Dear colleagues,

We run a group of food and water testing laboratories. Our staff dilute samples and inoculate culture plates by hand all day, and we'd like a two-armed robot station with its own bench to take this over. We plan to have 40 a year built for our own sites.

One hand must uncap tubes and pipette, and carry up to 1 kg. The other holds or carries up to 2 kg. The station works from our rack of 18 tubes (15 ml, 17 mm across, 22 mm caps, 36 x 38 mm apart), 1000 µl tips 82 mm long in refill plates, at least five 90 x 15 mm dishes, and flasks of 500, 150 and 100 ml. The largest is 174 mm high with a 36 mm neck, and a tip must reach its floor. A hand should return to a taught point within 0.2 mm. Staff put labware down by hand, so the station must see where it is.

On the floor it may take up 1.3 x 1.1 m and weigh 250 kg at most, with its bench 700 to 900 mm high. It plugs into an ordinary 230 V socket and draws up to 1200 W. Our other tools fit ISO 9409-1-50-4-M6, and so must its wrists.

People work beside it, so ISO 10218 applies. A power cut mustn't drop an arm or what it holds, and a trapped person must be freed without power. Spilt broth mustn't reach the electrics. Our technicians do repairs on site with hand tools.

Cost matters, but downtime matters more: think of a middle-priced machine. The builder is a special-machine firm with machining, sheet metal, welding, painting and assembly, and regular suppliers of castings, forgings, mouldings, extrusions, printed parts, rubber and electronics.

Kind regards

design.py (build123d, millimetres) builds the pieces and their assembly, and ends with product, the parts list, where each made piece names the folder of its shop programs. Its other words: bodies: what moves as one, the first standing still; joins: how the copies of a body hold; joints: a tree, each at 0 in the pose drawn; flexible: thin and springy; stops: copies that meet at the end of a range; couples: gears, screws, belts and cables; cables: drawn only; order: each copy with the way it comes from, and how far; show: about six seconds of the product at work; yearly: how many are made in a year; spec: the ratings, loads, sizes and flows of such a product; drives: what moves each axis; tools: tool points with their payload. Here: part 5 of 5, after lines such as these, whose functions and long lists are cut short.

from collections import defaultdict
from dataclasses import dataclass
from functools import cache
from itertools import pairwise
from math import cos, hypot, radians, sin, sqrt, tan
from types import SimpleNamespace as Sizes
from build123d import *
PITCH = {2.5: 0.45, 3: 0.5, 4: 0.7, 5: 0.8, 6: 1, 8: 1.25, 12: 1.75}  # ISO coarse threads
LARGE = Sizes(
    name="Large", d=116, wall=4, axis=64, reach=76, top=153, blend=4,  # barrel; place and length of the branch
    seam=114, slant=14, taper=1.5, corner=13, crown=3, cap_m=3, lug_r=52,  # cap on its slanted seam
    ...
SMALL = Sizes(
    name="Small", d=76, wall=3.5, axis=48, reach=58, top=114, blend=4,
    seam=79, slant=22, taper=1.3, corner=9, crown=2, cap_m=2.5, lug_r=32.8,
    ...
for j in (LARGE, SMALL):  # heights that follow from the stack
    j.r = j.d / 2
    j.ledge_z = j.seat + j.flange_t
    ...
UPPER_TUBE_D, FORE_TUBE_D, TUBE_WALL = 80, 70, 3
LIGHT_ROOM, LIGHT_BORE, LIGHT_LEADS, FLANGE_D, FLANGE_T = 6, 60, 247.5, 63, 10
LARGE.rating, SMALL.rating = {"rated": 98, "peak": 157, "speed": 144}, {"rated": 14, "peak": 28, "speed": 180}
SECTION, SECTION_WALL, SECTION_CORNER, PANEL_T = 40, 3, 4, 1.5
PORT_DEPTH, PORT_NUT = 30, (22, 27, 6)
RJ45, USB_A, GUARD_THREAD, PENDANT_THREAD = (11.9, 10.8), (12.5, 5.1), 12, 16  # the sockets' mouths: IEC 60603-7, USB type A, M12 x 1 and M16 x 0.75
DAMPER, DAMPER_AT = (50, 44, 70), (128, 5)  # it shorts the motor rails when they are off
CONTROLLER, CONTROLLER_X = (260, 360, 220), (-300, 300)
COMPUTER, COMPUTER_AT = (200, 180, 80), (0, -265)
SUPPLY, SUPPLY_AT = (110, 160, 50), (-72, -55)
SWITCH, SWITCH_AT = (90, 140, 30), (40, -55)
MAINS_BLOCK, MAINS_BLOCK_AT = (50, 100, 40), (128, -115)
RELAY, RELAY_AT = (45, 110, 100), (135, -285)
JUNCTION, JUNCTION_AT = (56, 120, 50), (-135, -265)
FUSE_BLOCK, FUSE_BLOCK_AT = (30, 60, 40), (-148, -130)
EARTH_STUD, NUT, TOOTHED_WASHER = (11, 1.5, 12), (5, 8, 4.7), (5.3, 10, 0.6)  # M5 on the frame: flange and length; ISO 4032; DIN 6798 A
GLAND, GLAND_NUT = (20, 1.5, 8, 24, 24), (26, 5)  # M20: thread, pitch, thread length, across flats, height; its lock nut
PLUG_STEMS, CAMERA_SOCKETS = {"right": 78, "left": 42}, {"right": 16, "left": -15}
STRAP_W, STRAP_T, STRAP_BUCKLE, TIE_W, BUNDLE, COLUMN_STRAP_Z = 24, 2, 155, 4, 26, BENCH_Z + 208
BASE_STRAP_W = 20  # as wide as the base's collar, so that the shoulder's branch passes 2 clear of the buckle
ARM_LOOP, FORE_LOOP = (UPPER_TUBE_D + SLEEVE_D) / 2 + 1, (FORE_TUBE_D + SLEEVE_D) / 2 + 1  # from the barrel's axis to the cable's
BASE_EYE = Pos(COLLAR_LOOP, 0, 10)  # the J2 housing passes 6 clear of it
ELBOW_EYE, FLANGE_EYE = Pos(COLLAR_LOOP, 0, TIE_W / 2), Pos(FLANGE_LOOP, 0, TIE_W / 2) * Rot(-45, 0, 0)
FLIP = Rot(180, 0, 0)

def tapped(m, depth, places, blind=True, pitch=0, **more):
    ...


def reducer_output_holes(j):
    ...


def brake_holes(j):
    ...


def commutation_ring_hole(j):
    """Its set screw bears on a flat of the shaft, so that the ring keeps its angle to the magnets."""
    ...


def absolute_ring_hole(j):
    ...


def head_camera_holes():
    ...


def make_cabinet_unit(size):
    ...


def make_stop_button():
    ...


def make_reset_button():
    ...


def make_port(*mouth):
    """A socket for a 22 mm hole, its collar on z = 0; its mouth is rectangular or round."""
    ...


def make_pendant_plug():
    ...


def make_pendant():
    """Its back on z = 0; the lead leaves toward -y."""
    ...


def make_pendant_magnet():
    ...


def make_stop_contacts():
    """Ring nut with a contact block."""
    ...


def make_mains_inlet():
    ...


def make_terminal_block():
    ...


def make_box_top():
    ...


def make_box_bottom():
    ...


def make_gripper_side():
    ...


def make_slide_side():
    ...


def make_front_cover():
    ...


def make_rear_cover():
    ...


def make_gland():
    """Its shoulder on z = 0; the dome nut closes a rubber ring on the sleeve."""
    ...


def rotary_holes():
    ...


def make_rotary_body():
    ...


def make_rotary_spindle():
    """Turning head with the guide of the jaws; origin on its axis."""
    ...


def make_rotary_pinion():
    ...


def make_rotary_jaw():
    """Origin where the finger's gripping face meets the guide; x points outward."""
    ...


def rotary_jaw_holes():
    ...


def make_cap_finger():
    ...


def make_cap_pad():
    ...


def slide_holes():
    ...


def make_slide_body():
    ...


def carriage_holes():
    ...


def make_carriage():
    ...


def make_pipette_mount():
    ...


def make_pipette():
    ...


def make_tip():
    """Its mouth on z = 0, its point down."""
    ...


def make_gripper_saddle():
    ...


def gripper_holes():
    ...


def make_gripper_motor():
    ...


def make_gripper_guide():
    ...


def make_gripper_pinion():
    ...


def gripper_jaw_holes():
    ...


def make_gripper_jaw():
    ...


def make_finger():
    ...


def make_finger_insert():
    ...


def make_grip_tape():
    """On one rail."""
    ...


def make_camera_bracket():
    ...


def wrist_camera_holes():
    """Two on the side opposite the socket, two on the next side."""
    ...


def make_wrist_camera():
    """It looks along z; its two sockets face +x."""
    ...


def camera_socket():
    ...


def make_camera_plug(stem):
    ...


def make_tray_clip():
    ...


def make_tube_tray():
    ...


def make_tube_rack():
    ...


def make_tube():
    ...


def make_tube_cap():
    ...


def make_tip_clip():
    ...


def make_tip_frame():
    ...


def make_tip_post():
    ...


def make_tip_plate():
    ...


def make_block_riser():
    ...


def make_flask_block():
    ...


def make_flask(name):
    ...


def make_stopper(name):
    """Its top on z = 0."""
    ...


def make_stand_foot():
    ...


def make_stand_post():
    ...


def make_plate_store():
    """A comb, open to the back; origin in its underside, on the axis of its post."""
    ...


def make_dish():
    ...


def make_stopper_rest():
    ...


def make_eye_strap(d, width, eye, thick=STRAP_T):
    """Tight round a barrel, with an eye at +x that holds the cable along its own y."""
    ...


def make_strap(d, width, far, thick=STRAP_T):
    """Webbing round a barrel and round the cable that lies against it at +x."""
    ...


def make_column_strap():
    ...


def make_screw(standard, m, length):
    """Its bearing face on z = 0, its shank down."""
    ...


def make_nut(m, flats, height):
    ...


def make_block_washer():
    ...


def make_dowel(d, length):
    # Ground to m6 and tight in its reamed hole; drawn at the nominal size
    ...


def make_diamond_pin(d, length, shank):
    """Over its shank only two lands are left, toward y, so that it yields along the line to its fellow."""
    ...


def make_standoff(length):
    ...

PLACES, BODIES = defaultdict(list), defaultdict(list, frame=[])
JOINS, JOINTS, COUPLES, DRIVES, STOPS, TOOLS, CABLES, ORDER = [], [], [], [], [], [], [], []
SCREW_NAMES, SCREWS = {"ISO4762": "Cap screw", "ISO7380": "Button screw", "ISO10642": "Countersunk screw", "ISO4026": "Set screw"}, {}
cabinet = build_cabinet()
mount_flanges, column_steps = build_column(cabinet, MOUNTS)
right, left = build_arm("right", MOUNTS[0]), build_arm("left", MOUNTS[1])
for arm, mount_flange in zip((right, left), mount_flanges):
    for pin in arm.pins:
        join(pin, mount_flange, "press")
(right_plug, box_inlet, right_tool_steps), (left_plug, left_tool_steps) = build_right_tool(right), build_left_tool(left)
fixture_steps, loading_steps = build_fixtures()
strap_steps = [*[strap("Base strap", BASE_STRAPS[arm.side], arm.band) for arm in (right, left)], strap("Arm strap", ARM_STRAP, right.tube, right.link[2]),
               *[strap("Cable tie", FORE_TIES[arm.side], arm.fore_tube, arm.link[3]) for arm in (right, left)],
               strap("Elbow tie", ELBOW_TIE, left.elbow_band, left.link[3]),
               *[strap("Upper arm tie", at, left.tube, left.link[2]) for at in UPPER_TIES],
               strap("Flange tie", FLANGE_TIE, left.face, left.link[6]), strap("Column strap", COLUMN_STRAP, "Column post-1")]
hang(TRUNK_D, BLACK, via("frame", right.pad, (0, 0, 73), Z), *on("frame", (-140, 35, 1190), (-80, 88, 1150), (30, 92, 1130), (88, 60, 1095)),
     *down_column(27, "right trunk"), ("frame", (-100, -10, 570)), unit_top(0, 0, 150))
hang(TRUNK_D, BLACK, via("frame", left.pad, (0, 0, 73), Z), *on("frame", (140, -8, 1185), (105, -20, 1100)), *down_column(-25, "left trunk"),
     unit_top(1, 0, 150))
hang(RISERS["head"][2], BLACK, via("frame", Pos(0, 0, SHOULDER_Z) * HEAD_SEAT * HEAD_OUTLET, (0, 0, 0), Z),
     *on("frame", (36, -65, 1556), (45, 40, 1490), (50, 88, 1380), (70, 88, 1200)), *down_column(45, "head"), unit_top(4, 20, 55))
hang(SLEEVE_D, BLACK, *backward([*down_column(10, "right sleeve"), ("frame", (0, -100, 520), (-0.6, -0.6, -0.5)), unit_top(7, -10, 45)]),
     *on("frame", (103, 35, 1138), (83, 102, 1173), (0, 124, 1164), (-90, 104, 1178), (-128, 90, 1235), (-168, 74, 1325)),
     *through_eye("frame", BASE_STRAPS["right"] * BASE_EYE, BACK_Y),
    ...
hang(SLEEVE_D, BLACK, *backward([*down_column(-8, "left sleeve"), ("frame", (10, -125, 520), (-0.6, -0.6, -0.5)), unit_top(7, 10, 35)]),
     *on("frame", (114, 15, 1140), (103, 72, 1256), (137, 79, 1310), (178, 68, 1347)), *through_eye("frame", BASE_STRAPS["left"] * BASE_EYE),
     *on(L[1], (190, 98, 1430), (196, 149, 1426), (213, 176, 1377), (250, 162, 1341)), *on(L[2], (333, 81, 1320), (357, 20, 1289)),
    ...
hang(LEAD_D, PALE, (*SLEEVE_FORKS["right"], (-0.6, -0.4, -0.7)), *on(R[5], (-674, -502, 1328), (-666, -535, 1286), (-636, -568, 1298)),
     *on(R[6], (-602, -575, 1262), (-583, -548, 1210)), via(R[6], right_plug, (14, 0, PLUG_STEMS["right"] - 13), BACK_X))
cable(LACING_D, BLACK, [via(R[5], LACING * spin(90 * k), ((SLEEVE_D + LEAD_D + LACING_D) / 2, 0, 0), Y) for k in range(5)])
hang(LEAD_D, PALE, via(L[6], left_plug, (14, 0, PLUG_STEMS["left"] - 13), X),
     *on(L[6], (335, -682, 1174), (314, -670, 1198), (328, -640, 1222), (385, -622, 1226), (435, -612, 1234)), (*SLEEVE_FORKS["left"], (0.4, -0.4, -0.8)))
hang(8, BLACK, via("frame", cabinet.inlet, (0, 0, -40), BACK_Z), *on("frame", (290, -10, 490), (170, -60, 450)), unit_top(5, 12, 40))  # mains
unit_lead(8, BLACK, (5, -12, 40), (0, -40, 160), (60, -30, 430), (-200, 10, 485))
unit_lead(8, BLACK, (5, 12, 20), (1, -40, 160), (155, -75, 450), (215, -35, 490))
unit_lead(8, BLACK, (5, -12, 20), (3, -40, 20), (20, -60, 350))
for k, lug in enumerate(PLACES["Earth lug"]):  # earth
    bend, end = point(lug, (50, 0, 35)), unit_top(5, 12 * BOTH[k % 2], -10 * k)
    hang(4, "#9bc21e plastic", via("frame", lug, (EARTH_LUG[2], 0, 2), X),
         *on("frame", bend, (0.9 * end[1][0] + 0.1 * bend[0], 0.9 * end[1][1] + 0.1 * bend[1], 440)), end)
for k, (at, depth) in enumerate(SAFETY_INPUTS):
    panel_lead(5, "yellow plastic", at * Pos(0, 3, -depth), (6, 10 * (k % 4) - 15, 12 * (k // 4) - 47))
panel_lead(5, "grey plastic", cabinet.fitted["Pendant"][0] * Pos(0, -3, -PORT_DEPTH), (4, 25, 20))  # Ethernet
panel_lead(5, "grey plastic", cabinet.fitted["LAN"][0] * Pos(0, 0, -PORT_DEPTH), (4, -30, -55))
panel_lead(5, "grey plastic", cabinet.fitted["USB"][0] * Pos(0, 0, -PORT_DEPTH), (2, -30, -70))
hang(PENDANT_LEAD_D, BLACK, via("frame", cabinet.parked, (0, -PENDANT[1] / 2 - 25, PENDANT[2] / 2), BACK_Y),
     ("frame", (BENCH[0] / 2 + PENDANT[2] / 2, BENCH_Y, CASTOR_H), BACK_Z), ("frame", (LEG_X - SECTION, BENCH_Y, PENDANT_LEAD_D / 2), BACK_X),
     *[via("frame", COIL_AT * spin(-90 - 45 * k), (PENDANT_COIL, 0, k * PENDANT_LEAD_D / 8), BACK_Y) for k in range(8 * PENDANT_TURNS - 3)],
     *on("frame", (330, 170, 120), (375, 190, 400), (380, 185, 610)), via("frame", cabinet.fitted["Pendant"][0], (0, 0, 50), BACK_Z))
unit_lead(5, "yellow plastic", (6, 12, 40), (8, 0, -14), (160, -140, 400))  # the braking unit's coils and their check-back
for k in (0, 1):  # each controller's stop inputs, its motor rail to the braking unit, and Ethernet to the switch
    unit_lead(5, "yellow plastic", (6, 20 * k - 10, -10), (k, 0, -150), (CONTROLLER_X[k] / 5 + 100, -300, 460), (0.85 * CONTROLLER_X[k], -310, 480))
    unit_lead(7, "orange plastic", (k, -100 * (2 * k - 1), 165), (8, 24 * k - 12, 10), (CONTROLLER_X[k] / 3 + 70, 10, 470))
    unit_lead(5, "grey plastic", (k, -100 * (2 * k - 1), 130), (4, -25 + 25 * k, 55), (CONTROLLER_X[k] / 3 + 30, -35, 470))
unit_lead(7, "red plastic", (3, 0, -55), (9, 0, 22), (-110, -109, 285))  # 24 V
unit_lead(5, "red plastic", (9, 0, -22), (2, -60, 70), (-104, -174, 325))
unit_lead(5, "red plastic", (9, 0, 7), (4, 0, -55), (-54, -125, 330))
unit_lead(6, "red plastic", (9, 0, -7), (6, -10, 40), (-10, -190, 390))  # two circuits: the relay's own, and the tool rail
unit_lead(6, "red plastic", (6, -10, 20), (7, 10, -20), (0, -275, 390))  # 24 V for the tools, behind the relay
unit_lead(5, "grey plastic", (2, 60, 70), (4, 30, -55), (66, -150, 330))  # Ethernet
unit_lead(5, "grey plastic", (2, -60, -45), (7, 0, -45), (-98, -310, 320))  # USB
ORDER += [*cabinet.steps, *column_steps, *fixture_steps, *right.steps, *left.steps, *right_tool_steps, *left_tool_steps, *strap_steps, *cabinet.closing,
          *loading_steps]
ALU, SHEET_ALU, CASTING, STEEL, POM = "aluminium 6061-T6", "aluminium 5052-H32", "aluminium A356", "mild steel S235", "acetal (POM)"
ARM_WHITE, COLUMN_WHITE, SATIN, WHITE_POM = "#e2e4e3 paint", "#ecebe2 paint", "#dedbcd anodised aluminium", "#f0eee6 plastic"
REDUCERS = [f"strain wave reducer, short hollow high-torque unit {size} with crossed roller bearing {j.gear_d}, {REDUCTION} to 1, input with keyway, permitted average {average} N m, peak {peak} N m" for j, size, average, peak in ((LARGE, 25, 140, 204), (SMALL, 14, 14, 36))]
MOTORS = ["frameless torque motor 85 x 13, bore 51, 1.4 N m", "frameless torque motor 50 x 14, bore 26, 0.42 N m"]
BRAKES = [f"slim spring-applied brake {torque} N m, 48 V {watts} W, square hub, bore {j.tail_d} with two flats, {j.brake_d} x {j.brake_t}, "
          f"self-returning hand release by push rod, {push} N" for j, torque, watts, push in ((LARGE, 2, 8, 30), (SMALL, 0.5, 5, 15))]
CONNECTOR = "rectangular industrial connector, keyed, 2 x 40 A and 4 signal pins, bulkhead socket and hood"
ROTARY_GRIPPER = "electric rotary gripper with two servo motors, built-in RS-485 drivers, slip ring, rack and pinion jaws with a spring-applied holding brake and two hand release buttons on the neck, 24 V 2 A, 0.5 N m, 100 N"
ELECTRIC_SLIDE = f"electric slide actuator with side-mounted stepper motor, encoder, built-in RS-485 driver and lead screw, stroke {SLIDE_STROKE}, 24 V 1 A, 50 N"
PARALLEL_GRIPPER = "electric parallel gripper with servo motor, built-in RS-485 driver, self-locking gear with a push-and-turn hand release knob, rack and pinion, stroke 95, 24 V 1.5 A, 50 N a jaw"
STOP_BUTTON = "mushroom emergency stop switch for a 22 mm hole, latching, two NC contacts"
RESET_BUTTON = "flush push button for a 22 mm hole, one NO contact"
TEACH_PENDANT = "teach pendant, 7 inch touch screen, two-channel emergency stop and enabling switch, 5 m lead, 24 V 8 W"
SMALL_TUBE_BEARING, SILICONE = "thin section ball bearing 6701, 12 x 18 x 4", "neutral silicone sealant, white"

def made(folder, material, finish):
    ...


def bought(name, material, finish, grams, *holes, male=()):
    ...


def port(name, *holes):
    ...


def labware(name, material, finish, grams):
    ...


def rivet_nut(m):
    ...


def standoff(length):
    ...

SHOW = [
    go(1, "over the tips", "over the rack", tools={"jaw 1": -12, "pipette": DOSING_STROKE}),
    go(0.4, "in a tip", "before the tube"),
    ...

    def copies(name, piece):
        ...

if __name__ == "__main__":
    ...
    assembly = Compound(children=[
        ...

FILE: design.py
        *copies("Mains block", make_cabinet_unit(MAINS_BLOCK)),  # Mains block
        *copies("Cable gland", make_gland()),  # Cable gland
        *copies("Gland nut", make_nut(GLAND[0], *GLAND_NUT)),  # Gland nut
        *copies("Grip tape", make_grip_tape()),  # Grip tape
        *copies("Stop button", make_stop_button()),  # Stop button
        *copies("Stop contacts", make_stop_contacts()),  # Stop contacts
        *copies("Reset button", make_reset_button()),  # Reset button
        *copies("Reset contacts", make_stop_contacts()),  # Reset contacts
        *copies("LAN socket", make_port(*RJ45)),  # LAN socket
        *copies("USB socket", make_port(*USB_A)),  # USB socket
        *copies("Guard socket", make_port(GUARD_THREAD)),  # Guard socket
        *copies("Pendant socket", make_port(PENDANT_THREAD)),  # Pendant socket
        *copies("Socket nut", make_nut(*PORT_NUT)),  # Socket nut
        *copies("Pendant plug", make_pendant_plug()),  # Pendant plug
        *copies("Teach pendant", make_pendant()),  # Teach pendant
        *copies("Pendant magnet", make_pendant_magnet()),  # Pendant magnet
        *copies("Pendant stop", make_stop_button()),  # Pendant stop
        *copies("Braking unit", make_cabinet_unit(DAMPER)),  # Braking unit
        *copies("Safety relay", make_cabinet_unit(RELAY)),  # Safety relay
        *copies("Tool junction", make_cabinet_unit(JUNCTION)),  # Tool junction
        *copies("Fuse block", make_cabinet_unit(FUSE_BLOCK)),  # Fuse block
        *copies("Mains inlet", make_mains_inlet()),  # Mains inlet
        *copies("Arm controller", make_cabinet_unit(CONTROLLER)),  # Arm controller
        *copies("Vision computer", make_cabinet_unit(COMPUTER)),  # Vision computer
        *copies("Tool supply", make_cabinet_unit(SUPPLY)),  # Tool supply
        *copies("Network switch", make_cabinet_unit(SWITCH)),  # Network switch
        *copies("Box top", make_box_top()),  # Box top
        *copies("Box bottom", make_box_bottom()),  # Box bottom
        *copies("Gripper side", make_gripper_side()),  # Gripper side
        *copies("Slide side", make_slide_side()),  # Slide side
        *copies("Pipette mount", make_pipette_mount()),  # Pipette mount
        *copies("Cap finger", make_cap_finger()),  # Cap finger
        *copies("Gripper saddle", make_gripper_saddle()),  # Gripper saddle
        *copies("Finger", make_finger()),  # Finger
        *copies("Camera bracket", make_camera_bracket()),  # Camera bracket
        *copies("Front cover", make_front_cover()),  # Front cover
        *copies("Rear cover", make_rear_cover()),  # Rear cover
        *copies("Cap pad", make_cap_pad()),  # Cap pad
        *copies("Finger insert", make_finger_insert()),  # Finger insert
        *copies("Terminal block", make_terminal_block()),  # Terminal block
        *copies("Rotary gripper body", make_rotary_body()),  # Rotary gripper body
        *copies("Rotary gripper spindle", make_rotary_spindle()),  # Rotary gripper spindle
        *copies("Rotary gripper pinion", make_rotary_pinion()),  # Rotary gripper pinion
        *copies("Rotary gripper jaw", make_rotary_jaw()),  # Rotary gripper jaw
        *copies("Slide body", make_slide_body()),  # Slide body
        *copies("Slide carriage", make_carriage()),  # Slide carriage
        *copies("Pipette", make_pipette()),  # Pipette
        *copies("Gripper motor", make_gripper_motor()),  # Gripper motor
        *copies("Gripper guide", make_gripper_guide()),  # Gripper guide
        *copies("Gripper pinion", make_gripper_pinion()),  # Gripper pinion
        *copies("Gripper jaw", make_gripper_jaw()),  # Gripper jaw
        *copies("Wrist camera", make_wrist_camera()),  # Wrist camera
        *copies("Right camera plug", make_camera_plug(PLUG_STEMS["right"])),  # Right camera plug
        *copies("Left camera plug", make_camera_plug(PLUG_STEMS["left"])),  # Left camera plug
        *copies("Tube tray", make_tube_tray()),  # Tube tray
        *copies("Tray clip", make_tray_clip()),  # Tray clip
        *copies("Tip frame", make_tip_frame()),  # Tip frame
        *copies("Tip clip", make_tip_clip()),  # Tip clip
        *copies("Tip post", make_tip_post()),  # Tip post
        *copies("Stand post", make_stand_post()),  # Stand post
        *copies("Block riser", make_block_riser()),  # Block riser
        *copies("Flask block", make_flask_block()),  # Flask block
        *copies("Plate store", make_plate_store()),  # Plate store
        *copies("Stopper rest", make_stopper_rest()),  # Stopper rest
        *copies("Stand foot", make_stand_foot()),  # Stand foot
        *copies("Block washer", make_block_washer()),  # Block washer
        *copies("Tube rack", make_tube_rack()),  # Tube rack
        *copies("Centrifuge tube", make_tube()),  # Centrifuge tube
        *copies("Tube cap", make_tube_cap()),  # Tube cap
        *copies("Tip plate", make_tip_plate()),  # Tip plate
        *copies("Pipette tip", make_tip()),  # Pipette tip
        *copies("Culture dish", make_dish()),  # Culture dish
        *copies("Flask 500 ml", make_flask("Flask 500 ml")),  # Flask 500 ml
        *copies("Flask 150 ml", make_flask("Flask 150 ml")),  # Flask 150 ml
        *copies("Flask 100 ml", make_flask("Flask 100 ml")),  # Flask 100 ml
        *copies("Large stopper", make_stopper("Flask 500 ml")),  # Large stopper
        *copies("Small stopper", make_stopper("Flask 100 ml")),  # Small stopper
        *copies("Base strap", make_eye_strap(LARGE.band_d, BASE_STRAP_W, BASE_EYE)),  # Base strap
        *copies("Elbow tie", make_eye_strap(LARGE.band_d, TIE_W, ELBOW_EYE, 1)),  # Elbow tie
        *copies("Flange tie", make_eye_strap(FLANGE_D, TIE_W, FLANGE_EYE, 1)),  # Flange tie
        *copies("Upper arm tie", make_strap(UPPER_TUBE_D, TIE_W, ARM_LOOP, 1)),  # Upper arm tie
        *copies("Arm strap", make_strap(UPPER_TUBE_D, STRAP_W, ARM_LOOP)),  # Arm strap
        *copies("Cable tie", make_strap(FORE_TUBE_D, TIE_W, FORE_LOOP, 1)),  # Cable tie
        *copies("Column strap", make_column_strap()),  # Column strap
        *copies("Standoff M3x10", make_standoff(10)),  # Standoff M3x10
        *copies("Dowel 3x6", make_dowel(3, 6)),  # Dowel 3x6
        *copies("Dowel 3x12", make_dowel(3, 12)),  # Dowel 3x12
        *copies("Dowel 4x6", make_dowel(4, 6)),  # Dowel 4x6
        *copies("Dowel 4x8", make_dowel(4, 8)),  # Dowel 4x8
        *copies("Dowel 4x12", make_dowel(4, 12)),  # Dowel 4x12
        *copies("Dowel 6x12", make_dowel(6, 12)),  # Dowel 6x12
        *copies("Dowel 8x20", make_dowel(8, 20)),  # Dowel 8x20
        *copies("Dowel 8x40", make_dowel(8, 40)),  # Dowel 8x40
        *copies("Diamond pin 8x40", make_diamond_pin(8, 40, 20)),  # Diamond pin 8x40
        *copies("Countersunk screw M3x8", make_screw("ISO10642", 3, 8)),  # Countersunk screw M3x8
        *copies("Countersunk screw M3x10", make_screw("ISO10642", 3, 10)),  # Countersunk screw M3x10
        *copies("Countersunk screw M4x10", make_screw("ISO10642", 4, 10)),  # Countersunk screw M4x10
        *copies("Countersunk screw M4x12", make_screw("ISO10642", 4, 12)),  # Countersunk screw M4x12
        *copies("Countersunk screw M4x14", make_screw("ISO10642", 4, 14)),  # Countersunk screw M4x14
        *copies("Countersunk screw M5x16", make_screw("ISO10642", 5, 16)),  # Countersunk screw M5x16
        *copies("Countersunk screw M6x12", make_screw("ISO10642", 6, 12)),  # Countersunk screw M6x12
        *copies("Countersunk screw M6x20", make_screw("ISO10642", 6, 20)),  # Countersunk screw M6x20
        *copies("Countersunk screw M6x25", make_screw("ISO10642", 6, 25)),  # Countersunk screw M6x25
        *copies("Set screw M2.5x5", make_screw("ISO4026", 2.5, 5)),  # Set screw M2.5x5
        *copies("Set screw M3x5", make_screw("ISO4026", 3, 5)),  # Set screw M3x5
        *copies("Set screw M4x6", make_screw("ISO4026", 4, 6)),  # Set screw M4x6
        *copies("Set screw M4x12", make_screw("ISO4026", 4, 12)),  # Set screw M4x12
        *copies("Set screw M5x12", make_screw("ISO4026", 5, 12)),  # Set screw M5x12
        *copies("Cap screw M2.5x16", make_screw("ISO4762", 2.5, 16)),  # Cap screw M2.5x16
        *copies("Cap screw M3x10", make_screw("ISO4762", 3, 10)),  # Cap screw M3x10
        *copies("Cap screw M3x16", make_screw("ISO4762", 3, 16)),  # Cap screw M3x16
        *copies("Cap screw M3x30", make_screw("ISO4762", 3, 30)),  # Cap screw M3x30
        *copies("Cap screw M4x8", make_screw("ISO4762", 4, 8)),  # Cap screw M4x8
        *copies("Cap screw M4x16", make_screw("ISO4762", 4, 16)),  # Cap screw M4x16
        *copies("Cap screw M4x20", make_screw("ISO4762", 4, 20)),  # Cap screw M4x20
        *copies("Cap screw M5x14", make_screw("ISO4762", 5, 14)),  # Cap screw M5x14
        *copies("Cap screw M5x16", make_screw("ISO4762", 5, 16)),  # Cap screw M5x16
        *copies("Cap screw M5x20", make_screw("ISO4762", 5, 20)),  # Cap screw M5x20
        *copies("Cap screw M6x10", make_screw("ISO4762", 6, 10)),  # Cap screw M6x10
        *copies("Cap screw M6x14", make_screw("ISO4762", 6, 14)),  # Cap screw M6x14
        *copies("Cap screw M6x16", make_screw("ISO4762", 6, 16)),  # Cap screw M6x16
        *copies("Cap screw M6x50", make_screw("ISO4762", 6, 50)),  # Cap screw M6x50
        *copies("Cap screw M8x25", make_screw("ISO4762", 8, 25)),  # Cap screw M8x25
        *copies("Cap screw M12x35", make_screw("ISO4762", 12, 35)),  # Cap screw M12x35
        *copies("Button screw M3x8", make_screw("ISO7380", 3, 8)),  # Button screw M3x8
        *copies("Button screw M3x10", make_screw("ISO7380", 3, 10)),  # Button screw M3x10
        *copies("Button screw M4x8", make_screw("ISO7380", 4, 8)),  # Button screw M4x8
        *copies("Button screw M4x12", make_screw("ISO7380", 4, 12)),  # Button screw M4x12
        *copies("Button screw M5x14", make_screw("ISO7380", 5, 14)),  # Button screw M5x14
        *copies("Button screw M6x16", make_screw("ISO7380", 6, 16)),  # Button screw M6x16
    ])

product = {
    "name": "Dual-arm laboratory robot station",
    "yearly": 40,
    "pieces": {
        "Arm base": made("arm_base", CASTING, ARM_WHITE),
        "Shoulder housing": made("shoulder_housing", CASTING, ARM_WHITE),
        "Arm housing": made("arm_housing", CASTING, ARM_WHITE),
        "Wrist housing": made("wrist_housing", CASTING, ARM_WHITE),
        "Elbow": made("elbow", CASTING, ARM_WHITE),
        "Arm flange": made("arm_flange", ALU, "polished aluminium"),
        "Upper arm tube": made("upper_arm_tube", ALU, "polished aluminium"),
        "Forearm tube": made("forearm_tube", ALU, "polished aluminium"),
        "Forearm end": made("forearm_end", ALU, "polished aluminium"),
        "Wrist ring": made("wrist_ring", ALU, "black anodised"),
        "Tool flange": made("tool_flange", ALU, "#23232c anodised aluminium"),
        "Large cap": made("large_cap", "PA12", ARM_WHITE),
        "Large gasket": made("large_gasket", "silicone", "#d4d6d4 plastic"),
        "Large band": made("large_band", "silicone", "#e2e4e3 plastic"),
        "Large slide ring": made("large_slide_ring", POM, "#e2e4e3 plastic"),
        "Large motor case": made("large_motor_case", ALU, "aluminium"),
        "Large hub": made("large_hub", ALU, "aluminium"),
        "Large cable tube": made("large_cable_tube", ALU, "aluminium"),
        "Large rotor shaft": made("large_rotor_shaft", "steel C45", "bright steel"),
        "Large drive board": made("large_drive_board", "FR4", "green"),
        "Large retaining plate": made("large_retaining_plate", SHEET_ALU, "aluminium"),
        "Large reducer housing": bought(REDUCERS[0], "alloy steel", "grey steel", 990),
        "Large reducer output": bought(REDUCERS[0], "bearing steel", "bright steel", 395, reducer_output_holes(LARGE)),
        "Large wave generator": bought(REDUCERS[0], "alloy steel", "bright steel", 220),
        "Large stator": bought(MOTORS[0], "laminated silicon steel", "steel", 164.2),
        "Large windings": bought(MOTORS[0], "copper, potted", "copper", 168),
        "Large rotor": bought(MOTORS[0], "steel ring with neodymium magnets", "nickel", 120.4),
        "Large bearing outer ring": {"bought": f"BEARING {LARGE.bearing_name}"},
        "Large bearing inner ring": {"bought": f"BEARING {LARGE.bearing_name}"},
        "Large wave washer": {**bought("wave spring washer for bearing 6805, 36.6 x 31 x 0.4, 60 N", "spring steel", "bright steel", 0.95), "flexible": True},
        "Large tube bearing outer ring": {"bought": "BEARING 6803"},
        "Large tube bearing inner ring": {"bought": "BEARING 6803"},
        "Large brake": bought(BRAKES[0], "mild steel S235", "zinc steel", 480, brake_holes(LARGE)[1]),
        "Large brake disc": bought(BRAKES[0], "aluminium disc with linings", "black linings", 20),
        "Large brake hub": bought(BRAKES[0], "steel", "bright steel", 22),
        "Large commutation ring": bought("magnetic encoder ring 40, absolute 17 bit, vernier tracks, hub with set screw", "steel", "black magnetic rim on steel", 22,
                                         commutation_ring_hole(LARGE)),
        "Large absolute ring": bought("magnetic encoder ring 40, absolute 19 bit, vernier tracks, hub with set screw", "steel", "black magnetic rim on steel",
                                      28, absolute_ring_hole(LARGE)),
        "Large hub seal": {"bought": "ORING 37.5x1.5", "material": "rubber NBR"},
        "Small cap": made("small_cap", "PA12", ARM_WHITE),
        "Small gasket": made("small_gasket", "silicone", "#d4d6d4 plastic"),
        "Small band": made("small_band", "silicone", "#e2e4e3 plastic"),
        "Small slide ring": made("small_slide_ring", POM, "#e2e4e3 plastic"),
        "Forearm band": made("forearm_band", "silicone", "#e2e4e3 plastic"),
        "Small motor case": made("small_motor_case", ALU, "aluminium"),
        "Small hub": made("small_hub", ALU, "aluminium"),
        "Small cable tube": made("small_cable_tube", ALU, "aluminium"),
        "Small rotor shaft": made("small_rotor_shaft", "steel C45", "bright steel"),
        "Small drive board": made("small_drive_board", "FR4", "green"),
        "Small retaining plate": made("small_retaining_plate", SHEET_ALU, "aluminium"),
        "Small reducer housing": bought(REDUCERS[1], "alloy steel", "grey steel", 310),
        "Small reducer output": bought(REDUCERS[1], "bearing steel", "bright steel", 115, reducer_output_holes(SMALL)),
        "Small wave generator": bought(REDUCERS[1], "alloy steel", "bright steel", 60),
        "Small stator": bought(MOTORS[1], "laminated silicon steel", "steel", 69.3),
        "Small windings": bought(MOTORS[1], "copper, potted", "copper", 43),
        "Small rotor": bought(MOTORS[1], "steel ring with neodymium magnets", "nickel", 48.8),
        "Small bearing outer ring": {"bought": f"BEARING {SMALL.bearing_name}"},
        "Small bearing inner ring": {"bought": f"BEARING {SMALL.bearing_name}"},
        "Small wave washer": {**bought("wave spring washer for bearing 6000, 25.6 x 21.4 x 0.3, 40 N", "spring steel", "bright steel", 0.37), "flexible": True},
        "Small tube bearing outer ring": bought(SMALL_TUBE_BEARING, "bearing steel", "bright steel", 2.2),
        "Small tube bearing inner ring": bought(SMALL_TUBE_BEARING, "bearing steel", "bright steel", 1),
        "Small brake": bought(BRAKES[1], "mild steel S235", "zinc steel", 140, brake_holes(SMALL)[1]),
        "Small brake disc": bought(BRAKES[1], "aluminium disc with linings", "black linings", 7),
        "Small brake hub": bought(BRAKES[1], "steel", "bright steel", 11),
        "Small commutation ring": bought("magnetic encoder ring 26, absolute 17 bit, vernier tracks, hub with set screw", "steel", "black magnetic rim on steel", 9,
                                         commutation_ring_hole(SMALL)),
        "Small absolute ring": bought("magnetic encoder ring 26, absolute 19 bit, vernier tracks, hub with set screw", "steel", "black magnetic rim on steel",
                                      11, absolute_ring_hole(SMALL)),
        "Small hub seal": {"bought": "ORING 20.5x1.5", "material": "rubber NBR"},
        "Commutation reader": bought("encoder read head, absolute, serial 4 Mbit/s, 3.3 V", "epoxy", "black plastic", 0.4),
        "Absolute reader": bought("encoder read head, absolute SSI, 3.3 V", "epoxy", "black plastic", 0.4),
        "Release button": bought("blind membrane grommet for a 10 mm hole", "silicone", "#e2e4e3 plastic", 0.3),
        "Light ring": bought("LED status ring 76 x 5, 48 V 1 W", "acrylic", "#a9dcff plastic", 10),
        "Light cushion": made("light_cushion", "foam", "black rubber"),
        "Wrist button": bought("metal push button M12, one NO contact", "stainless steel", "bright steel", 9, male=(12, 1, 0, -11)),
        "Wrist socket": bought("circular panel socket M8, 4 pins, 60 V 4 A, with dust cap", "brass", "nickel", 8, male=(8, 1, 0, -11)),
        "Base socket": bought(CONNECTOR, "zinc die casting", "#c4c6c2 paint", 45),
        "Base plug": bought(CONNECTOR, "zinc die casting", "#a6a8a2 paint", 85),
        "Column foot": made("column_foot", STEEL, COLUMN_WHITE),
        "Column post": made("column_post", STEEL, COLUMN_WHITE),
        "Crossbar": made("crossbar", STEEL, COLUMN_WHITE),
        "Mount flange": made("mount_flange", STEEL, COLUMN_WHITE),
        "Head bracket": made("head_bracket", ALU, COLUMN_WHITE),
        "Head camera": bought("3D time-of-flight camera, 12 W over Ethernet", "aluminium", "#2a2a2d paint", 780, head_camera_holes()),
        "Leg": made("leg", STEEL, "grey paint"),
        "Base beam": made("base_beam", STEEL, "grey paint"),
        "Beam plug": bought("ribbed end plug for box section 60 x 40", "polyethylene", "black plastic", 13.9),
        "Leg pad": made("leg_pad", STEEL, "grey paint"),
        "Long rail": made("long_rail", STEEL, "grey paint"),
        "Short rail": made("short_rail", STEEL, "grey paint"),
        "Bearer": made("bearer", STEEL, "grey paint"),
        "Deck": made("deck", SHEET_ALU, "white paint"),
        "Bench plate": made("bench_plate", ALU, "#9b9b99 anodised aluminium"),
        "Front panel": made("front_panel", "steel DC01", "#4466bb paint"),
        "Rear panel": made("rear_panel", "steel DC01", "#4466bb paint"),
        "Side panel": made("side_panel", "steel DC01", "#4466bb paint"),
        "Shelf": made("shelf", "galvanised steel DX51D", "zinc steel"),
        "Levelling castor": bought("levelling castor 50, stud M12, 250 kg", "aluminium, nylon, rubber", "#d8d4c8 paint", 700, male=(12, 1.75, 0, 14)),
        "Grommet": bought("split multi-cable sealing grommet 50, five holes", "rubber EPDM", "black rubber", 27),
        "Plate sealant": bought(SILICONE, "silicone", "#f4f4f0 plastic", 50),
        "Foot sealant": bought(SILICONE, "silicone", "#f4f4f0 plastic", 5),
        "Rivet nut M5": rivet_nut(5),
        "Rivet nut M6": rivet_nut(6),
        "Earth stud": bought("earthing weld stud M5 x 12 with wide flange", "mild steel S235", "copper", 2.7, male=(5, PITCH[5], *EARTH_STUD[1:])),
        "Earth lug": bought("crimp ring terminal M5, 2.5 mm2", "copper", "nickel", 1.5),
        "Toothed washer": bought("toothed lock washer DIN 6798 A M5", "spring steel", "zinc steel", 0.3),
        "Nut M5": {"bought": "ISO4032 M5"},
        "Mains block": bought("covered terminal block with earth bar, 400 V 16 A", "PA6", "grey plastic", 180),
        "Cable gland": bought("cable gland M20 x 1.5, 10 to 14 mm", "PA6", "black plastic", 11, male=(*GLAND[:2], 0, -GLAND[2])),
        "Gland nut": bought("lock nut for cable gland M20 x 1.5", "PA6", "black plastic", 2,
                            tapped(GLAND[0], GLAND_NUT[1], [FLIP], blind=False, pitch=GLAND[1])),
        "Grip tape": bought("self-adhesive nitrile rubber grip tape 4 x 1", "rubber NBR", "#e8e6dc plastic", 0.4),
        "Stop button": bought(STOP_BUTTON, "PA6", "#c0281e plastic", 28, male=(22, 1.5, 0, -13)),
        "Stop contacts": bought(STOP_BUTTON, "PA6", "grey plastic", 32, tapped(22, 12, [Pos(0, 0, -PANEL_T)], pitch=1.5)),
        "Reset button": bought(RESET_BUTTON, "PA6", "#2456b0 plastic", 14, male=(22, 1.5, 0, -13)),
        "Reset contacts": bought(RESET_BUTTON, "PA6", "grey plastic", 24, tapped(22, 12, [Pos(0, 0, -PANEL_T)], pitch=1.5)),
        "LAN socket": port("RJ45 feed-through socket"),
        "USB socket": port("USB type A feed-through socket"),
        "Guard socket": port("circular socket M12, 8 pins", tapped(GUARD_THREAD, 11, [Pos(0, 0, 5)], pitch=1)),
        "Pendant socket": port("circular socket M16, 19 pins", tapped(PENDANT_THREAD, 11, [Pos(0, 0, 5)], pitch=0.75)),
        "Socket nut": bought("lock nut M22 x 1.5", "PA6", "black plastic", 2, tapped(PORT_NUT[0], PORT_NUT[2], [FLIP], blind=False, pitch=1.5)),
        "Pendant plug": bought("circular plug M16, 19 pins, keyed", "brass", "nickel", 40, male=(PENDANT_THREAD, 0.75, 5, -4)),
        "Teach pendant": bought(TEACH_PENDANT, "PC-ABS", "dark grey plastic", 850),
        "Pendant magnet": {"bought": "MAGNET 30x5", "material": "neodymium magnet"},
        "Pendant stop": bought(TEACH_PENDANT, "PA6", "#c0281e plastic", 28),
        "Braking unit": bought("dynamic braking unit, two NC relays 16 A with guided contacts, 24 V 2 W, two resistors 0.22 ohm", "aluminium", "aluminium", 220),
        "Safety relay": bought("configurable safety relay, eight two-channel inputs, reset and check-back inputs, 24 V 5 W, six NO contacts 8 A, "
                               "six safe outputs with delay", "PA6", "#e6c81e plastic", 360),
        "Tool junction": bought("junction box with two fused 24 V outlets, USB hub and two RS-485 ports", "aluminium", "dark grey paint", 280),
        "Mains inlet": bought("IEC appliance inlet with switch, fuse and filter, C14, 10 A, snap-in", "PA6", "black plastic", 70),
        "Arm controller": bought("arm controller, 230 V in, 48 V 20 A out with 15 A slow fuse and braking chopper, 48 V 1 A brake outlet, "
                                 "CAN, two-channel stop contactors and reduced-speed input", "steel", "dark grey paint", 11000),
        "Vision computer": bought("fanless industrial computer, 24 V 90 W", "aluminium", "black paint", 3000),
        "Tool supply": bought("enclosed power supply 230 V to 24 V 12.5 A", "aluminium", "aluminium", 800),
        "Fuse block": bought("covered fuse terminal block, 24 V 20 A, four ways with slow fuses 5 x 20 of 6.3, 5, 1.6 and 1.6 A", "PA6", "grey plastic", 80),

        "Network switch": bought("Ethernet switch, 8 ports with PoE, 24 V 20 W", "steel", "dark grey paint", 400),
        "Box top": made("box_top", ALU, SATIN),
        "Box bottom": made("box_bottom", ALU, SATIN),
        "Gripper side": made("gripper_side", ALU, SATIN),
        "Slide side": made("slide_side", ALU, SATIN),
        "Pipette mount": made("pipette_mount", ALU, SATIN),
        "Cap finger": made("cap_finger", ALU, SATIN),
        "Gripper saddle": made("gripper_saddle", ALU, SATIN),
        "Finger": made("finger", ALU, SATIN),
        "Camera bracket": made("camera_bracket", ALU, SATIN),
        "Front cover": made("front_cover", SHEET_ALU, SATIN),
        "Rear cover": made("rear_cover", SHEET_ALU, SATIN),
        "Cap pad": made("cap_pad", "rubber NBR", "#c9c6b8 plastic"),
        "Finger insert": made("finger_insert", ALU, SATIN),
        "Terminal block": bought("terminal block, 8 poles, 24 V 6 A", "PA6", "grey plastic", 12),
        "Rotary gripper body": bought(ROTARY_GRIPPER, "aluminium", "black paint", 660, rotary_holes()),
        "Rotary gripper spindle": bought(ROTARY_GRIPPER, "aluminium", "#8c8574 anodised aluminium", 240),
        "Rotary gripper pinion": bought(ROTARY_GRIPPER, "steel", "bright steel", 1),
        "Rotary gripper jaw": bought(ROTARY_GRIPPER, "steel", "bright steel", 18, rotary_jaw_holes()),
        "Slide body": bought(ELECTRIC_SLIDE, "aluminium", "aluminium", 330, slide_holes()),
        "Slide carriage": bought(ELECTRIC_SLIDE, "steel", "bright steel", 40, carriage_holes()),
        "Pipette": bought("electric air-displacement pipette 1000 ul with stepper, built-in RS-485 driver, piston in a long barrel and tip ejector, 24 V 0.5 A", "aluminium",
                          "dark grey paint", 150),
        "Gripper motor": bought(PARALLEL_GRIPPER, "aluminium", "#b9b6ae anodised aluminium", 330, gripper_holes()),
        "Gripper guide": bought(PARALLEL_GRIPPER, "aluminium", "black anodised", 330),
        "Gripper pinion": bought(PARALLEL_GRIPPER, "steel", "bright steel", 15),
        "Gripper jaw": bought(PARALLEL_GRIPPER, "steel", "bright steel", 70, gripper_jaw_holes()),
        "Wrist camera": bought("machine vision camera 29 x 29 with lens, USB, 5 V 3 W", "aluminium", "black paint", 90, wrist_camera_holes(), camera_socket()),
        "Right camera plug": bought("angled camera plug M5, long", "brass", "nickel", 12, male=(5, 0.5, 0, -5)),
        "Left camera plug": bought("angled camera plug M5, short", "brass", "nickel", 12, male=(5, 0.5, 0, -5)),
        "Tube tray": made("tube_tray", ALU, "anodised aluminium"),
        "Tray clip": made("tray_clip", ALU, "anodised aluminium"),
        "Tip clip": made("tip_clip", ALU, "anodised aluminium"),
        "Tip frame": made("tip_frame", ALU, "anodised aluminium"),
        "Tip post": made("tip_post", "stainless steel 303", "stainless steel"),
        "Stand post": made("stand_post", "stainless steel 303", "stainless steel"),
        "Block riser": made("block_riser", POM, WHITE_POM),
        "Flask block": made("flask_block", POM, WHITE_POM),
        "Plate store": made("plate_store", POM, WHITE_POM),
        "Stopper rest": made("stopper_rest", POM, WHITE_POM),
        "Stand foot": made("stand_foot", ALU, COLUMN_WHITE),
        "Block washer": bought("large plain washer ISO 7093 M6", "stainless steel", "stainless steel", 2.8),
        "Tube rack": labware("rack for 18 tubes of 15 ml", "PP", "#f08a12 plastic", 130),
        "Centrifuge tube": labware("centrifuge tube 15 ml", "PP", "#e6e2dc plastic", 5),
        "Tube cap": labware("cap of a 15 ml tube", "HDPE", "#2fd6b4 plastic", 1.5),
        "Tip plate": labware("refill plate for 1000 ul tips", "PP", "#2456b0 plastic", 30),
        "Pipette tip": labware("pipette tip 1000 ul", "PP", "#d5d8da plastic", 0.8),
        "Culture dish": labware("culture dish 90 x 15 with lid", "PS", "clear", 15),
        "Flask 500 ml": labware("conical flask 500 ml", "glass", "clear", 160),
        "Flask 150 ml": labware("conical flask 150 ml", "glass", "clear", 70),
        "Flask 100 ml": labware("conical flask 100 ml", "glass", "clear", 55),
        "Large stopper": labware("foam stopper 34", "silicone", "#efece0 plastic", 14),
        "Small stopper": labware("foam stopper 28", "silicone", "#e6d2a4 plastic", 9),
        "Base strap": bought("hook-and-loop strap 20 with buckle and cable eye 14", "fabric", "black fabric", 14),
        "Elbow tie": {**bought("cable tie 450 x 4 with cable eye 14, natural", "PA6", "#e2e4e3 plastic", 3), "flexible": True},
        "Flange tie": {**bought("cable tie 250 x 4 with stand-off cable eye 14", "PA6", "black plastic", 2.5), "flexible": True},
        "Upper arm tie": {**bought("cable tie 360 x 4, natural", "PA6", "clear", 2), "flexible": True},
        "Arm strap": bought("hook-and-loop strap 25 with buckle, short", "fabric", "black fabric", 10),
        "Cable tie": {**bought("cable tie 300 x 4", "PA6", "black plastic", 2), "flexible": True},
        "Column strap": bought("hook-and-loop strap 28", "fabric", "black fabric", 20),
        "Standoff M3x10": standoff(10),
        "Dowel 3x6": {"bought": "ISO2338 3x6"},
        "Dowel 3x12": {"bought": "ISO2338 3x12"},
        "Dowel 4x6": {"bought": "ISO2338 4x6"},
        "Dowel 4x8": {"bought": "ISO2338 4x8"},
        "Dowel 4x12": {"bought": "ISO2338 4x12"},
        "Dowel 6x12": {"bought": "ISO2338 6x12"},
        "Dowel 8x20": {"bought": "ISO2338 8x20"},
        "Dowel 8x40": {"bought": "ISO2338 8x40"},
        "Diamond pin 8x40": bought("diamond dowel pin 8 x 40 with r6 shank, hardened and ground", "steel", "bright steel", 13),
        **{name: {"bought": f"{standard} M{m}x{length}"} for name, (standard, m, length) in SCREWS.items()},
    },
    "bodies": dict(BODIES),
    "joins": JOINS,  # not listed: medium threadlocker on every screw of the arms and tools; sealant under the heads of the screws through deck, bench plate and column foot, and over the foot's two dowels
    "joints": JOINTS,
    "stops": STOPS,
    "couples": COUPLES,
    "drives": DRIVES,
    "tools": TOOLS,
    # Rails. 230 V 10 A: inlet with switch and fuse, to the mains block, and from there to both arm controllers and the tool supply.
    # Earth: from the block's bar in those three cords, by its foot to the shelf, and by green-yellow leads to a stud on the frame and a bolt in each panel.
    # Motor rail, 48 V from each controller, behind two stop contactors and a 15 A slow fuse: black trunk cable, base plug, then a red and a black core of 2.5 mm2
    # on XT30 plugs (15 A, 30 A peak; red on the pole marked +) through J1 to J3.
    # J3's board feeds the wrist through a 10 A slow fuse: two cores of 0.5 mm2 and two 6.5 A contacts a pole.
    # A wrist board's inlet has six ways, its motor's socket four and its outlets two, so that no supply lead fits the motor's socket.
    # Each board drives its motor by three orange leads: peak 14.7 A on 1.5 mm2 and an 18 A plug, or 4.4 A on 0.5 mm2 and a 6.5 A plug. These are phase currents;
    # from the rail a joint takes 7.7 A (small 1.5 A) at rated torque and full speed, and under 0.4 A to hold still. The controller shares out its 20 A.
    # Brake rail, 48 V, fused 1 A, behind the same contactors: with the CAN pair and its ground in the yellow cable. It alone feeds the coils (two blue leads each),
    # and it enables each bridge, so that a stop closes all brakes and frees all motors without any processor. A plug on J6's free socket terminates the bus.
    # Nothing bridges the contactors. 0.3 s after they drop, and without mains, the braking unit lays 0.22 ohm across each motor rail by its orange lead,
    # so that a sinking arm can't feed its drives; the relay checks that the unit is open before it closes the contactors again.
    # Each board carries the read heads of two absolute rings. The rotor's gives the commutation angle at power-up, from an offset stored at calibration,
    # so that a drive takes up its load before its brake opens. J6's board serves the two buttons, the light ring and the wrist socket (48 V behind a 0.5 A fuse).
    # 24 V 12.5 A from the tool supply to the fuse block: computer (5 A), switch (1.6 A), tool rail (6.3 A) and safety relay (1.6 A),
    # and behind that fuse, by the relay's yellow leads, pendant, guard socket and braking unit.
    # The switch feeds the head camera over Ethernet, and links controllers, computer, pendant and LAN socket. The USB socket is the computer's.
    # Tool rail, 24 V, through two contacts of the relay to the junction, and by the sleeves to both grippers, slide and pipette.
    # Each of these four has its driver built in; after a stop the slide finds its upper end by its encoder.
    # Each sleeve also holds its tool's RS-485 pair and its camera's pale USB lead; the junction brings them to the computer by one USB lead.
    # Five stop buttons, one in each wall and one on the pendant, which the operator takes out of the arms' reach, have two channels of the relay each.
    # Any of them drops the contactors of both controllers and the tool rail until a reset; both grippers keep their hold, by brake and by self-locking gear.
    # The guard socket takes a scanner or door switch and one more stop, on two channels each. Unless a guard reports the room clear, the tools keep to 250 mm/s.
    # Slowing isn't enough beside people: the scanners still to be added there must stop both arms, and the relay must be set to do so.
    # To free a person: reset, and lead the arm away by its wrist button. Without power, the button in a joint's cap lifts that brake while it is pressed;
    # the motor then works through the bridge's diodes into the braking unit, and the stretched arm sinks at no more than 20 degrees a second.
    # Caught fingers are freed by the buttons on the right gripper's neck or by the left gripper's knob, which also let go of the load.
    "cables": CABLES,
    "order": ORDER,
    "show": SHOW,
    "spec": {"grams": 195000, "volts": 230, "watts": 1200},
}
